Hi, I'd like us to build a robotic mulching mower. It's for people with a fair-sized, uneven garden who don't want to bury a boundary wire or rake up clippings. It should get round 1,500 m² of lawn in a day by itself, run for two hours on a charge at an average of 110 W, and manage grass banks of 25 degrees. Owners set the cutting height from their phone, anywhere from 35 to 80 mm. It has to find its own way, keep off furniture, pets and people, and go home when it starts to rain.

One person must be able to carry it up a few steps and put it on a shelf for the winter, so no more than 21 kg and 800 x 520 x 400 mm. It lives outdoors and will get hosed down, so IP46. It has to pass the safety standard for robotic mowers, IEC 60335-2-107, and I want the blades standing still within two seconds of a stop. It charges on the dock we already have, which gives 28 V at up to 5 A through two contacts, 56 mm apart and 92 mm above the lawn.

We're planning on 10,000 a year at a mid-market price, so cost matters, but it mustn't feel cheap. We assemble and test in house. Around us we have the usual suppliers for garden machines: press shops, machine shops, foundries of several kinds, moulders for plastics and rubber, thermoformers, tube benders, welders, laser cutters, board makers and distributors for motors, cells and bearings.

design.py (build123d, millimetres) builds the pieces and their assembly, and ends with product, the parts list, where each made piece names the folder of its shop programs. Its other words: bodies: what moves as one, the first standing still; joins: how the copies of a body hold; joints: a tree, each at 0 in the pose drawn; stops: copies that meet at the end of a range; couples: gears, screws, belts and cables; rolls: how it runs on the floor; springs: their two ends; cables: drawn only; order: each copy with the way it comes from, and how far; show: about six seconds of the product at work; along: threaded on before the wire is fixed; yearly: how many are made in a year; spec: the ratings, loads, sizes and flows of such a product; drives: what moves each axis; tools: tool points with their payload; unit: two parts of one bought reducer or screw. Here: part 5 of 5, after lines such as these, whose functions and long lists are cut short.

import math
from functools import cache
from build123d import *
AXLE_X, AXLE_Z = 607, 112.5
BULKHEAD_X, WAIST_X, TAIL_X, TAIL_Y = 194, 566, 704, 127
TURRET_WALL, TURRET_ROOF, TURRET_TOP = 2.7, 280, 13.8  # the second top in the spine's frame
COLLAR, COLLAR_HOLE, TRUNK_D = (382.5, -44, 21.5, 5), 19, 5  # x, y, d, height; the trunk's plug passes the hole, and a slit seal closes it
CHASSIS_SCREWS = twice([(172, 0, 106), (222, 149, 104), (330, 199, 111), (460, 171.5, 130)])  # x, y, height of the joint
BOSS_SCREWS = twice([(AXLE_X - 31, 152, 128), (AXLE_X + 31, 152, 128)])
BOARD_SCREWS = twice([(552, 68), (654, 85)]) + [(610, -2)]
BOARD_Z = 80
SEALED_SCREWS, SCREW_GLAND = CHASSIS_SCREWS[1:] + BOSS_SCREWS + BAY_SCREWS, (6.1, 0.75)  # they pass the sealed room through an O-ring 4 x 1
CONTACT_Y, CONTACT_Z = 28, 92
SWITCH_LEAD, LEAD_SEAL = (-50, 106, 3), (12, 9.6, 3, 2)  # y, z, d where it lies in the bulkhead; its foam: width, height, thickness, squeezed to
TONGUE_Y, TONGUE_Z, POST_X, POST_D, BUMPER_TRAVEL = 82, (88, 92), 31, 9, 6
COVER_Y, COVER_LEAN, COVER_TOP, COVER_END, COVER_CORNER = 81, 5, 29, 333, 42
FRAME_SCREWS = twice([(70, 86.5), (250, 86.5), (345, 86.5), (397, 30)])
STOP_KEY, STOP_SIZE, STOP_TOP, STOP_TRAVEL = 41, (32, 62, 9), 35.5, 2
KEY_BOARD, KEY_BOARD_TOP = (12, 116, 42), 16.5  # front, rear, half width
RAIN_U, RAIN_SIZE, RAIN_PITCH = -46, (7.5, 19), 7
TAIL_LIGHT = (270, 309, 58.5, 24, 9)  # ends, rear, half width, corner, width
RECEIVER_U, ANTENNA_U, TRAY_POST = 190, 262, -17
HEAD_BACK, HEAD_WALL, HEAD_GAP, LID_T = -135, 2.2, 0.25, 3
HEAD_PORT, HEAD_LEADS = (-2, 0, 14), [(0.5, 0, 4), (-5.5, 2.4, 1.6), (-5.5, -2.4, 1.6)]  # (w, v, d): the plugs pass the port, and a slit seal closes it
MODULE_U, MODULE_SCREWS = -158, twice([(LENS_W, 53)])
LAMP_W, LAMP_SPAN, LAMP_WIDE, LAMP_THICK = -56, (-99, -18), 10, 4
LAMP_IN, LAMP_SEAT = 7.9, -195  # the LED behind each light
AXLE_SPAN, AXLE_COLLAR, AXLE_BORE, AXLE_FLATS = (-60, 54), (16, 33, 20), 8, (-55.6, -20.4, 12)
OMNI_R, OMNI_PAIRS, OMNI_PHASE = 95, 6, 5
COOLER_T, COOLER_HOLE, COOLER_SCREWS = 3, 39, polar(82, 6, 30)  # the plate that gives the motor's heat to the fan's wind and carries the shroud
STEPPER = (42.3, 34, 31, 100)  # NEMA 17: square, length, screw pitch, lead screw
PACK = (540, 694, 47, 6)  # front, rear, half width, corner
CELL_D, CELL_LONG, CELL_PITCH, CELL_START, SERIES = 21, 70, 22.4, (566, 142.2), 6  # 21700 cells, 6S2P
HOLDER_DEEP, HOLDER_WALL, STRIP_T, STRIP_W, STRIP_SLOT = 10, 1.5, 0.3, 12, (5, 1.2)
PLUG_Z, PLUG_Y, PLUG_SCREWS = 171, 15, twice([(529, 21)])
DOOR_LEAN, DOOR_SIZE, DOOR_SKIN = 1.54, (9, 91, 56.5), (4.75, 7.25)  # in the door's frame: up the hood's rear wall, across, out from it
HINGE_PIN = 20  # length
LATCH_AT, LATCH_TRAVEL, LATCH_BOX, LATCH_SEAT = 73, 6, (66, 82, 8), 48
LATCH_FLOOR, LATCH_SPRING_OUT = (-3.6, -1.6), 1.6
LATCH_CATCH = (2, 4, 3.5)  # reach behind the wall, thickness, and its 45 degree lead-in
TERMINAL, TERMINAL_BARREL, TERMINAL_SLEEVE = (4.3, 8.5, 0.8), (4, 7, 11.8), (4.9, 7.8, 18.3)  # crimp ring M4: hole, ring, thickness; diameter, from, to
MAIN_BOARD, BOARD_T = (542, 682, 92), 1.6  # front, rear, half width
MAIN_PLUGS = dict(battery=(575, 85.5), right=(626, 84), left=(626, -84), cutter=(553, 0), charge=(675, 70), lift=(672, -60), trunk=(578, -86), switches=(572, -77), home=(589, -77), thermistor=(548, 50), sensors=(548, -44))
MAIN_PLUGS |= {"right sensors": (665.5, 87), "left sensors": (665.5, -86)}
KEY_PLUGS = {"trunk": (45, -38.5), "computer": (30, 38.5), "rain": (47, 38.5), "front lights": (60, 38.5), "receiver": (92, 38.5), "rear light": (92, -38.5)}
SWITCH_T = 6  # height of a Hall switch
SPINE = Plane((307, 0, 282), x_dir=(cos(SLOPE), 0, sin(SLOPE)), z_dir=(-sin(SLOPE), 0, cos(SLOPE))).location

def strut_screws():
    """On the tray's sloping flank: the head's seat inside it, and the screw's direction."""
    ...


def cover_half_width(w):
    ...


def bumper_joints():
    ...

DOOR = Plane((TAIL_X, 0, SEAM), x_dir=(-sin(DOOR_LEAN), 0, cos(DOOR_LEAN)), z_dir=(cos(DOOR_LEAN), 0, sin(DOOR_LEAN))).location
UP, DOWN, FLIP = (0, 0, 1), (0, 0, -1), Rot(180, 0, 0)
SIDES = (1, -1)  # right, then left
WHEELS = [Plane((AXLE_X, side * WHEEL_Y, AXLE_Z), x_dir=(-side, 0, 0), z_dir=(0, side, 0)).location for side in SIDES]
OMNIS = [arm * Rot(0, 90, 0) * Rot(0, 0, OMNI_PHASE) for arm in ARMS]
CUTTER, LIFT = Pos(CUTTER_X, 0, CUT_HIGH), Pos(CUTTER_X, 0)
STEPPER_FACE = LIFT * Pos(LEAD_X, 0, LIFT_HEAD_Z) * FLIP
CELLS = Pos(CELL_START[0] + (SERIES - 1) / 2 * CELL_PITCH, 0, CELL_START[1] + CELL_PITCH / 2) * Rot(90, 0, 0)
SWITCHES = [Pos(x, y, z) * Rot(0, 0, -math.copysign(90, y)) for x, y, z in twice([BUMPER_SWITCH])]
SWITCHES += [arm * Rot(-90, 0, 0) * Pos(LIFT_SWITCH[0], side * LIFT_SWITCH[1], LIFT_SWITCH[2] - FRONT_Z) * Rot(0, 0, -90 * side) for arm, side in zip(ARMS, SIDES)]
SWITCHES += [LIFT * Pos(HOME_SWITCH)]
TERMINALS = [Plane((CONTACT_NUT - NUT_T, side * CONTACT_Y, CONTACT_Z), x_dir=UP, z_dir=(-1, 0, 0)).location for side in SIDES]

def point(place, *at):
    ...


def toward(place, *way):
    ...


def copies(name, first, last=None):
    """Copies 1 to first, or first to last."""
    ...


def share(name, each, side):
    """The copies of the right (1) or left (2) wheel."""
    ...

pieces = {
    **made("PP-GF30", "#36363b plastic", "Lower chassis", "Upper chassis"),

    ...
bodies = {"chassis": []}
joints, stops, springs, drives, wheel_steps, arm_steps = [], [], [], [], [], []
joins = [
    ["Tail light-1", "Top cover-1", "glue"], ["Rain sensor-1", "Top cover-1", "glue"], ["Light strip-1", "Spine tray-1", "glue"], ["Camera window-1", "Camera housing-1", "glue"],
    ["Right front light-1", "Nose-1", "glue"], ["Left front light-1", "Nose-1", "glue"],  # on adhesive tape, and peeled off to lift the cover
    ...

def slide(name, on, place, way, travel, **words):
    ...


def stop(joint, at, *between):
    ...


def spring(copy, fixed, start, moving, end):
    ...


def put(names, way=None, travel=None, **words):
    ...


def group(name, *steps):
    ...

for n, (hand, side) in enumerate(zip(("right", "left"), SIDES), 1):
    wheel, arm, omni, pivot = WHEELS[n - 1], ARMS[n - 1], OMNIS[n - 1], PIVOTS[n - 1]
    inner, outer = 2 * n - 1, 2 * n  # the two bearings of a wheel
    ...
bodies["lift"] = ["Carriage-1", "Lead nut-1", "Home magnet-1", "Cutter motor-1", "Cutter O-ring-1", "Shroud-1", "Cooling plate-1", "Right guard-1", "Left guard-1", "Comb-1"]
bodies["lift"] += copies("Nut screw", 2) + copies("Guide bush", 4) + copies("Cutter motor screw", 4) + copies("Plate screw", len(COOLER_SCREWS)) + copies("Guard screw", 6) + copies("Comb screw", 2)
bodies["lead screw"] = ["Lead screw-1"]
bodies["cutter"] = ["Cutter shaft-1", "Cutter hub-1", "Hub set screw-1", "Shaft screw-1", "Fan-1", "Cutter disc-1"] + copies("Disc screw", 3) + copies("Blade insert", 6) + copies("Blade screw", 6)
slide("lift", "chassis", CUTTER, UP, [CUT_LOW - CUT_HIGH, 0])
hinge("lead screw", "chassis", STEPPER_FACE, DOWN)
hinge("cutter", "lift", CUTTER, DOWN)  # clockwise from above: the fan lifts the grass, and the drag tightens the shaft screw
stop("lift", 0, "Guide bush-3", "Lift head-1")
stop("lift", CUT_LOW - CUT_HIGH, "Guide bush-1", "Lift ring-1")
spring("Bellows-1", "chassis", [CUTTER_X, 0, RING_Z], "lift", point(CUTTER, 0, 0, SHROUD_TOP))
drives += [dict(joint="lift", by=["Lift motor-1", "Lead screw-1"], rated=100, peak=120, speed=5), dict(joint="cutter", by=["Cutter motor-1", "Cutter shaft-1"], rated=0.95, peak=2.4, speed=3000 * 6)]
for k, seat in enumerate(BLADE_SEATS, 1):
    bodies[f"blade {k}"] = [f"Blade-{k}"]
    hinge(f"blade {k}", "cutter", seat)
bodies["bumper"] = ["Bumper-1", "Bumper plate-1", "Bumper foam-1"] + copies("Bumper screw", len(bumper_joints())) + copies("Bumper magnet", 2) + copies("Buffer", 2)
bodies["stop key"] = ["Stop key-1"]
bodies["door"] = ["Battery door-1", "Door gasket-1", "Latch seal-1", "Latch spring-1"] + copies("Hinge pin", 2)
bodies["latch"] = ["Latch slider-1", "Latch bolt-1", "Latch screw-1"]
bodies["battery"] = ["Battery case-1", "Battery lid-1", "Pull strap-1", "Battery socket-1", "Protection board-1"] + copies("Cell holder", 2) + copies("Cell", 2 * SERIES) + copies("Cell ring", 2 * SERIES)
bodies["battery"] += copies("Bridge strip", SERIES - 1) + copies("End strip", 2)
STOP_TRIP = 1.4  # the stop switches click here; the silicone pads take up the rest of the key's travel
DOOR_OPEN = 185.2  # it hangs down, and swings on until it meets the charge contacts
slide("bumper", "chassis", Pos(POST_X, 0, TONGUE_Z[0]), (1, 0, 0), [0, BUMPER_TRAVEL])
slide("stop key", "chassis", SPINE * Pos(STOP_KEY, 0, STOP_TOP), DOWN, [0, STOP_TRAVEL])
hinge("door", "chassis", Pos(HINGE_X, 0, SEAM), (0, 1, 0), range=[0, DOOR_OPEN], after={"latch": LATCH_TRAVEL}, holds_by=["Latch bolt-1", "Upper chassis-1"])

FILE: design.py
slide("latch", "door", DOOR * Pos(LATCH_AT, 0, DOOR_SKIN[1]), (-1, 0, 0), [0, LATCH_TRAVEL])
slide("battery", "chassis", CELLS, (1, 0, 0), [0, 190], comes_out=True, after={"door": DOOR_OPEN})
for at in (0, BUMPER_TRAVEL):
    stop("bumper", at, "Bumper-1", "Lower chassis-1")
stop("stop key", 0, "Stop key-1", "Top cover-1")
stop("stop key", STOP_TRAVEL, "Stop key-1", "Stop boot-1")
stop("door", DOOR_OPEN, "Battery door-1", "Charge contact-1")
stop("latch", LATCH_TRAVEL, "Latch slider-1", "Battery door-1")
stop("battery", 0, "Battery socket-1", "Battery plug-1")
spring("Latch spring-1", "door", point(DOOR, LATCH_SEAT, 0, LATCH_SPRING_OUT), "latch", point(DOOR, LATCH_BOX[0], 0, LATCH_SPRING_OUT))

FRONT, REAR = (-1, 0, 0), (1, 0, 0)
ABOVE, BELOW, AHEAD, BEHIND = (toward(SPINE, *way) for way in (UP, DOWN, FRONT, REAR))
OUTSIDE, INSIDE = toward(DOOR, *UP), toward(DOOR, *DOWN)
order = [
    *wheel_steps,
    *arm_steps,
    group("lift drive", put("Lift head-1"), put(["Lift motor-1", "Lead screw-1", "Lead nut-1"], UP, 110), put(copies("Lift motor screw", 4), DOWN, 110)),
    group("lift unit", put("Carriage-1"), put(copies("Guide bush", 2), DOWN, 115), put(copies("Guide bush", 3, 4), UP, 15), put("Home magnet-1", UP, 30), put("Cutter O-ring-1", UP, 120), put(["Cutter motor-1", "Cutter shaft-1"], UP, 160),
          put("@lift drive", REAR, 70), put(copies("Nut screw", 2), DOWN, 130), put(copies("Guide shaft", 2), DOWN, 180), put(copies("Guide screw", 3, 4), UP, 50), put("Lift ring-1", DOWN, 70),
          put(copies("Guide screw", 2), DOWN, 70), put("Hall switch-5", (0, -1, 0), 25), put("Switch screw-5", UP, 130),
          put("Cutter hub-1", DOWN, 30), put("Shaft screw-1", DOWN, 20), put("Hub set screw-1", (0, 1, 0), 16)),
    group("shroud", put("Shroud-1"), put("Cooling plate-1", DOWN, 60), put(copies("Plate screw", len(COOLER_SCREWS)), DOWN, 70)),
    group("bay", put("Battery bay-1"), put("Battery plug-1", UP, 15), put(copies("Plug screw", 2), UP, 25)),
    group("door", put("Battery door-1"), put("Door gasket-1", INSIDE, 15), put("Latch seal-1", OUTSIDE, 10), put("Latch slider-1", OUTSIDE, 15), put("Latch spring-1", INSIDE, 20), put("Latch bolt-1", INSIDE, 20), put("Latch screw-1", INSIDE, 20)),
    group("head front", put("Nose-1"), put(copies("Front LED", 2), BEHIND, 75), put("Camera housing-1", AHEAD, 45), put(copies("Camera screw", 4), BEHIND, 80), put("Camera window-1", AHEAD, 40),
          put("Stereo camera-1", BEHIND, 50), put(copies("Module screw", 2), BEHIND, 40)),
    group("head", put("Head lid-1"), put("Head gasket-1", AHEAD, 50), put("Head seal-1", AHEAD, 50), put("Head vent-1", AHEAD, 50), put("Vision computer-1", AHEAD, 10), put(copies("Computer screw", 4), AHEAD, 35),
          put(copies("Lid O-ring", 4), AHEAD, 30), put("@head front", AHEAD, 35), put(copies("Lid screw", 4), BEHIND, 60)),
    group("cover", put("Top cover-1"), put("Tail light-1", ABOVE, 15), put("Top cap-1", ABOVE, 20), put(copies("Cap screw", 2), BELOW, 140), put("Rain sensor-1", BELOW, 140), put(copies("Rain pin", 2), ABOVE, 30),
          put(["Stop key-1", "Key strip-1"], BELOW, 150), put(copies("Stop spring", 2), BELOW, 150), put("Stop boot-1", BELOW, 150), put("Key board-1", BELOW, 130), put(copies("Key board screw", 6), BELOW, 140)),
    group("spine", put("Spine tray-1"), put(["RTK receiver-1", "Satellite antenna-1", "Light strip-1"], ABOVE, 45), put(copies("Receiver screw", 6), ABOVE, 45),
          put("Right lattice-1", (0, 1, -0.5), 60), put("Left lattice-1", (0, -1, -0.5), 60),
          *[put(f"Strut screw-{k}", toward(SPINE, *(-c for c in way)), 60) for k, (_, way) in enumerate(strut_screws(), 1)],
          put("Spine frame-1", path=[toward(SPINE, *move) for move in ((0, 0, 3), (-28, 0, 2), (0, 0, 195))]), put(copies("Frame screw", len(FRAME_SCREWS)), BELOW, 200), put("@head", AHEAD, 60), put(copies("Head screw", 4), path=[[c * 15 for c in BEHIND], [c * 70 for c in ABOVE]])),
    group("top", put("Upper chassis-1"), put("Vent-1", UP, 40), put(copies("Lattice O-ring", 8) + copies("Tower O-ring", 4), UP, 40),
          put("@spine", UP, 180), put(copies("Tower screw", 4), BELOW, 200), put(copies("Lattice screw", 8), DOWN, 65),
          put("Trunk seal-1", UP, 60), put("@cover", ABOVE, 170), put(["Right front light-1", "Left front light-1"], AHEAD, 30)),
    group("cells", put("Cell holder-1"), put(copies("Cell", 2 * SERIES), (0, 1, 0), 20), put("Cell holder-2", (0, 1, 0), 20),
          *[put(copies("Cell ring", 2 * k + 1, 2 * k + 2), (0, 1 if k % 2 else -1, 0), 10) for k in range(SERIES)], put(copies("Bridge strip", SERIES - 1)[::2], (0, -1, 0), 10),
          put(copies("Bridge strip", SERIES - 1)[1::2] + copies("End strip", 2), (0, 1, 0), 10), put("Protection board-1", UP, 10)),
    group("battery pack", put("Battery case-1"), put("@cells", UP, 60), put("Battery socket-1", UP, 20), put("Battery lid-1", UP, 15), put("Pull strap-1", in_place="threaded")),
    put("Lower chassis-1"),
    put(copies("Contact seal", 2), REAR, 25), put(copies("Charge contact", 2), REAR, 35), put(copies("Contact nut", 2), path=[[-12, 0, 0], [0, 0, 90]]),
    *[put([f"Ring terminal-{n}", f"Terminal sleeve-{n}"], path=[[-8, 0, 0], [0, 0, 90]]) for n in (1, 2)], put(copies("Terminal nut", 2), path=[[-8, 0, 0], [0, 0, 90]]),
    put(copies("Screw O-ring", len(SEALED_SCREWS)), UP, 70),
    put(copies("Axle seat", 2), UP, 80), put(copies("Seat screw", 8), UP, 90),
    put("@right hub motor", UP, 180), put("@left hub motor", UP, 180), put(copies("Axle clamp", 2), UP, 120), put(copies("Clamp screw", 8), UP, 125),
    put("Main board-1", UP, 150), put(copies("Board screw", len(BOARD_SCREWS)), UP, 160), put("@bay", UP, 120), put(copies("Bay screw", 4), DOWN, 130),
    put("Bellows-1", UP, 100), put("@lift unit", UP, 150), put(copies("Ring screw", 4), UP, 160),
    put(copies("Hall switch", 4), UP, 230), put(copies("Switch screw", 4), UP, 230),
    put("@right suspension", UP, 230), put("@left suspension", UP, 230), put(copies("Arm spring", 2), UP, 210),
    put("Lead seal-1", UP, 210), put(["Front seal cord-1", "Rear seal cord-1"], UP, 210),
    put("@top", UP, 230), put(copies("Chassis screw", len(CHASSIS_SCREWS + BOSS_SCREWS)) + copies("Tail screw", 2), DOWN, 150),
    *[step for n, hand in enumerate(("right", "left"), 1) for step in (put(f"@{hand} omni wheel", toward(OMNIS[n - 1], *UP), 30), put(f"Stub axle-{n}", toward(OMNIS[n - 1], *UP), 70), put(f"Hub cap-{n}", toward(OMNIS[n - 1], *UP), 25))],
    group("bumper bar", put("Bumper-1"), put(copies("Bumper magnet", 2), DOWN, 30), put(copies("Buffer", 2), REAR, 30), put("Bumper foam-1", FRONT, 80)),
    put("@bumper bar", UP, 270), put(copies("Bumper spring", 2), DOWN, 110), put("Bumper plate-1", DOWN, 100), put(copies("Bumper screw", len(bumper_joints())), DOWN, 110),
    put("Front handle-1", path=[[0, 0, 6], [-1, 0, 1.2], [-4.5, 0, 2.3], [-70, 0, 30], [0, 0, 260]]), put(copies("Handle screw", 4), DOWN, 125),
    put("Mudguard-1", DOWN, 80), put(copies("Mudguard screw", 3), DOWN, 90),
    put("@shroud", DOWN, 150), put(copies("Cutter motor screw", 4), DOWN, 155),
    group("disc", put("Cutter disc-1"), put(copies("Blade insert", 3), DOWN, 15), put(copies("Blade insert", 4, 6), UP, 15), put(copies("Blade", 3), DOWN, 10), put(copies("Blade", 4, 6), UP, 10),  # the inserts come from the mould in the disc
          put(copies("Blade screw", 3), DOWN, 15), put(copies("Blade screw", 4, 6), UP, 15)),
    put("Fan-1", DOWN, 125), put("@disc", DOWN, 110), put(copies("Disc screw", 3), DOWN, 115),
    put("Comb-1", DOWN, 125), put(copies("Comb screw", 2), DOWN, 115), put(["Right guard-1", "Left guard-1"], DOWN, 90), put(copies("Guard screw", 6), DOWN, 100),
    *[group(f"{hand.lower()} skirt", put(f"{hand} skirt-1"), put([f"Inner guard rod-{n}", f"Outer guard rod-{n}"], UP, 20)) for n, hand in enumerate(("Right", "Left"), 1)],
    put("@right skirt", DOWN, 85), put("@left skirt", DOWN, 85), put(copies("Skirt screw", 6), DOWN, 90),
    put("@battery pack", REAR, 190), put("@door", path=[[0, 0, -LATCH_CATCH[0] - 0.5], [40, 0, 0]]),
    *[put(f"Hinge pin-{n}", path=[[0, side * (HINGE_PIN + 1), 0], [30, 0, 0]]) for n, side in enumerate(SIDES, 1)],
]


def cable(d, *way, body="chassis", moving=0):
    """Through these points; the first so many of them ride on the lift."""
    spots = [Vector(*spot) for spot in way]
    legs = [(b - a).normalized() for a, b in zip(spots, spots[1:])]
    headings = [(a + b).normalized() for a, b in zip(legs[:1] + legs, legs + legs[-1:])]
    through = [["lift" if k < moving else body, [round(c, 2) for c in spot], [round(c, 3) for c in heading]] for k, (spot, heading) in enumerate(zip(spots, headings))]
    return {"d": d, "finish": "black rubber", "through": through}


def within(place, *way):
    return [point(place, *spot) for spot in way]


def plugged(name, height=6):
    return (*MAIN_PLUGS[name], BOARD_Z + BOARD_T + height)


def through_collar():
    return [(*COLLAR[:2], z) for z in (TURRET_ROOF + COLLAR[3] + 2, TURRET_ROOF + 1, TURRET_ROOF - 5)]


def through_head(k):
    w, v, _ = HEAD_LEADS[k]
    return [(HEAD_BACK + du, v, w) for du in (7, 0, -4)]


def key_plug(name):
    """At a socket of the key board, and just outside it; in the spine's frame."""
    u, v = KEY_PLUGS[name]
    return [(u, v + math.copysign(out, v), KEY_BOARD_TOP + 2.6) for out in (2, 7)]


# Supply: 6S2P pack, 21.9 V 10 Ah, with its 60 A protection board, connector and thermistor; XT60 plug on the main board. All drives at their peak take 55 A.
# VCUT, 21.9 V 40 A, behind its 40 A fuse and relay:
#   cutter motor 16 A, 40 A peak: DRV8320 with three 60 V half bridges and a shunt to 66 A, cutter lead on two 23 A contacts a phase,
#   and a lead for its Hall sensors and thermistor
# VMOT, 21.9 V 14 A, behind a 20 A fuse and the second relay; a diode to the pack and a suppressor clamp it when the mower is pushed:
#   each hub motor 2.7 A, 6.4 A peak: DRV8320 with three 60 V half bridges and a shunt, lead through the hollow axle with its Hall sensors
#   lift stepper 1 A: A4988, lift lead; its home switch has a lead and an input of its own
# Stop: two normally closed switches, each on its own core of the trunk. Either, opened or broken, clears a latch that drops both relays until the start key is pressed.
#   The gate drivers stay fed and short the phases, which brakes blades and wheels. Both rails are precharged, and measured to show a welded contact.
# 5 V 3 A from a TPS5430, set to 5.25 V for the drop in the leads, ahead of the relays and behind the power switch, which the power key or the dock turns on:
#   the trunk to the key board (stop key, keys, light driver), which feeds computer and camera 1.4 A, RTK receiver and antenna, lights, rain pins;
#   its loop beside the battery lets the top be lifted off, and its loop in the spine the cover
#   two bumper switches and two wheel-drop switches, on one lead in the lower chassis to four inputs
# 3.3 V 0.2 A from an AMS1117: the motion controller and its tilt sensor.
# Dock 28 V 5 A: charge contacts, 10 A diode, BQ24610 charger to 25.2 V, which the controller lets run between 0 and 45 C.
# The leads are tied to the ribs and bosses that they pass
DROPS, BUMPS = [point(place, -4, 0, SWITCH_T / 2) for place in SWITCHES[2:4]], [point(place, 9, 0, 0) for place in SWITCHES[:2]]
cables = [
    cable(7, (535.5, PLUG_Y, 176.5), (535, 38, 177), (542, 60, 171), (560, 77, 152), (573, 84.5, 124), plugged("battery", 15)),

    cable(6, (372, 4, 207), (372, 5, 232), (372, 11.5, 248), (372, 27, 254), (372, 42, 248), (372, 48, 232), (372, 48.5, 205), (373, 55, 190), (380, 70, 182), (415, 86, 168), (470, 84, 164), (512, 70, 158),
          (530, 58, 142), (535, 52, 123), (542, 39, 114), (548.5, 23, 113), (552, 8, 107), plugged("cutter", 15), moving=6),
    cable(2.5, (378, 4, 207), (378, 5, 232), (378, 11.5, 248), (378, 27, 254), (378, 42, 248), (378, 49, 232), (378, 52, 205), (379, 58, 190), (389, 69, 183), (418, 80, 172), (470, 78, 168), (514, 76, 160),
          (548, 72, 142), (558, 64, 116), (560, 40, 106), (561, -10, 106), (553, -34, 104), plugged("sensors"), moving=6),
    cable(2, (535.5, PLUG_Y, 173), (536, 34, 172.7), (540, 55, 164), (552, 64, 146), (561, 60, 122), (555, 54, 106), plugged("thermistor")),
    cable(3.5, point(STEPPER_FACE, 0, -STEPPER[0] / 2, -28.6), (431.5, 27, 297.3), (430.5, 30.5, 289), (429, 31.5, 277), (427.5, 36.5, 259), (427, 50, 240), (427, 54, 215), (442, 66, 186), (485, 70, 176), (540, 86, 178), (600, 84, 156),
          (640, 72, 122), (652, 40, 110), (660, -20, 108), (669, -50, 104), plugged("lift")),
    cable(TRUNK_D, *within(SPINE, *key_plug("trunk"), (51, -57, 18.5), (66, -63, 17.5), (120, -63, 17), (165, -62, 17), (177, -61, 12), (182, -60, 0), (177, -58, -12), (165, -56, -16.5), (146, -55, -8), (128, -54, 6), (105, -52, 10.5), (86, -47, 9.5), (76.5, -44.3, 1)),
          *through_collar(), (378, -48, 258), (372, -54, 238), (371, -54, 208), (374, -59, 191), (384, -71, 182), (430, -88, 174), (490, -82, 174), (560, -84, 180), (635, -86, 180), (651, -86, 173.5), (657, -86, 158), (651, -86, 142.5), (635, -86, 136), (600, -86, 132), (581, -86, 114),
          plugged("trunk")),
    cable(2.5, point(SWITCHES[4], -4, 0, SWITCH_T / 2), (353, -53, 181), (349, -65, 181), (362, -84, 174), (410, -96, 164), (490, -90, 162), (545, -76, 152), (578, -70, 130), (588, -75, 105), plugged("home")),
    cable(SWITCH_LEAD[2], plugged("switches"), (570, -80, 102), (556, -96, 112), (515, -112, 116), (470, -143, 119), (426, -187, 120), (330, -185, 117), (274, -184, 112), (226, -141.5, 111), (209, -121, 109), (206.5, -100, 107), (207.5, -62, 106),
          (204.5, -53.5, 106), *[(BULKHEAD_X + dx, *SWITCH_LEAD[:2]) for dx in (3, -2)], (176, -50, 104), (148, -56, 100), (127, -74, 99), (121, -93, 99), DROPS[1]),
    cable(2, DROPS[0], (125, 100, 97), (122, 80, 95), (122, -80, 95), (125, -100, 97), DROPS[1]),
    cable(4, *within(SPINE, *key_plug("computer"), (24, 56, 16), (8, 59, 11), (-40, 38, 4), (-100, 6, 1), *through_head(0), (-149, 0, -7), (-151, 0, -24), (-146.5, 0, -42))),
    cable(1.5, *within(SPINE, (MODULE_U + 2, -24, -5), (-151, -24, -8), (-148, -25, -22), (-145.5, -25, -43))),
    cable(2.5, *within(SPINE, *key_plug("receiver"), (97, 53, 17), (112, 54, 16), (148, 49, 11), (166, 34, 6), (172, 13, 2), (173, 3, -3), (RECEIVER_U - 17, 0, TRAY_POST + BOARD_T + 5))),
    cable(1.8, *within(SPINE, (RECEIVER_U + 17, 0, TRAY_POST + BOARD_T), (211, 0, -10), (219, 0, -8), (227, 0, -10), (ANTENNA_U - 31, 0, TRAY_POST + BOARD_T))),
    cable(2, *within(SPINE, *key_plug("rear light"), (97, -52, 18), (112, -52, 17), (200, -40, 14), (270, -42, 12), (295, -47, 13), (TAIL_LIGHT[1] - 6, -48, 13))),
    cable(3, (PACK[0] + 12, 0, 176), (557, 0, 177.5), (564, 0, 180.5), (572, 0, 181), body="battery"),
]
for n, (hand, side) in enumerate(zip(("right", "left"), SIDES)):
    x = CELLS.position.X + side * (SERIES - 1) / 2 * CELL_PITCH
    cables += [
        cable(4.8, *within(WHEELS[n], (0, 47, 21.5), (0, 32, 26), (0, 15, 27), (0, 4.4, 22.6), (0, 0, 12), (0, 0, -20), (0, 0, AXLE_SPAN[0])), (608, side * 102, AXLE_Z), (614, side * 91, 111), (623, side * 85, 103), plugged(hand, 9)),
        cable(2.5, point(WHEELS[n], 0, 0, AXLE_SPAN[0]), (608, side * 102, AXLE_Z), (615, side * 90.5, 113), (625, side * 87, 113), (648, side * 86.5, 109), (661, side * 86.5, 100), plugged(f"{hand} sensors")),
        cable(2, DROPS[n], (125, side * 104, 99), (108, side * 98, 97), (84, side * 94, 92), (72, side * 90, 84), (68.5, side * 81, 81), (64, side * 75.5, 85), BUMPS[n]),
        cable(1.6, *within(SPINE, *key_plug("front lights"), (55, 56 + n * 2, 14), (30, 66 + n * 2, 6), (-40, 44, -2 - 2 * n), (-110, 6, -4 - 2 * n), *through_head(1 + n), (-146, 9 * side, -9),
                           (-156, 36 * side, -32), (-174, 68 * side, -52), (-184, 78 * side, LAMP_W), (LAMP_SEAT + 5, side * (cover_half_width(LAMP_W) - LAMP_IN), LAMP_W))),
        cable(1.2, *within(SPINE, *key_plug("rain"), (43, 52 + 1.5 * n, 20), (22, 63 + 1.5 * n, 19), (-10, 44, 16 - 1.5 * n), (-34, 6 * side + 6, 11), (RAIN_U + 2, side * RAIN_PITCH / 2, 13), (RAIN_U, side * RAIN_PITCH / 2, COVER_TOP - 9))),
        cable(2.3, *within(TERMINALS[n], (TERMINAL_BARREL[2], 0, 2), (TERMINAL_SLEEVE[2] + 1, 0, 2.2)), (692, side * CONTACT_Y + 3, 118), (684, 42 - 48 * n, 120), (679, 60 - 14 * n, 112 + 3 * n), (675.5, 69 - 3 * n, 102), plugged("charge", 9)),
        cable(3, (x, CELL_LONG / 2 + STRIP_T, 158), (x, CELL_LONG / 2 + 5, 172), (x - 3 * side, CELL_LONG / 2 + 1.5, 183), (x - 8 * side, 27, 185), (x - 11 * side, 19, 182), body="battery"),
    ]
for k in range(SERIES - 1):  # balancing leads
    x, side = CELLS.position.X + (k - 2) * CELL_PITCH, 1 if k % 2 else -1
    cables.append(cable(1.2, (x, side * (CELL_LONG / 2 + STRIP_T), 168), (x, side * 38.5, 175), (x, side * 37, 181), (x, side * 32, 182), (x, side * 28, 178.2), body="battery"))

product = {
    "name": "Robotic mulching mower",
    "yearly": 10000,
    "pieces": pieces,
    "bodies": bodies,
    "joins": joins,
    "joints": joints,
    "stops": stops,
    "springs": springs,
    "couples": [{"follows": "lead screw", "drive": "lift", "ratio": -180, "between": ["Lead screw-1", "Lead nut-1"], "unit": True}],
    "drives": drives,
    "rolls": {"along": list(FRONT), "wheels": [["right wheel", "Tyre-1"], ["left wheel", "Tyre-2"], *[[f"{hand} front wheel", *share("Big roller tread", OMNI_PAIRS, n), *share("Small roller tread", OMNI_PAIRS, n)] for n, hand in ((1, "right"), (2, "left"))]]},
    "tools": [{"on": "Cutter disc-1", "at": point(CUTTER, 0, 0, 0), "payload_kg": 0}],
    "cables": cables,
    "order": order,
    "show": [
        {"move": {"lift": -45}, "seconds": 1.2},
        {"move": {"cutter": 1080, "roll": 450}, "seconds": 2.5, "steady": True},
        {"move": {"cutter": 1260, "bumper": BUMPER_TRAVEL, "right arm": 4}, "seconds": 0.4},
        {"move": {"cutter": 1800, "bumper": 0, "right arm": 0, "roll": 150}, "seconds": 1.2},
        {"move": {"lift": 0, "stop key": STOP_TRIP}, "seconds": 1},
    ],
    "spec": {"size": [753, 470, 352], "grams": 18500, "volts": 21.9, "watts": 110, "ip": 46, "run_hours": 2},  # hull and head are sealed; the spine sheds and drains water, and its two boards are lacquered
}
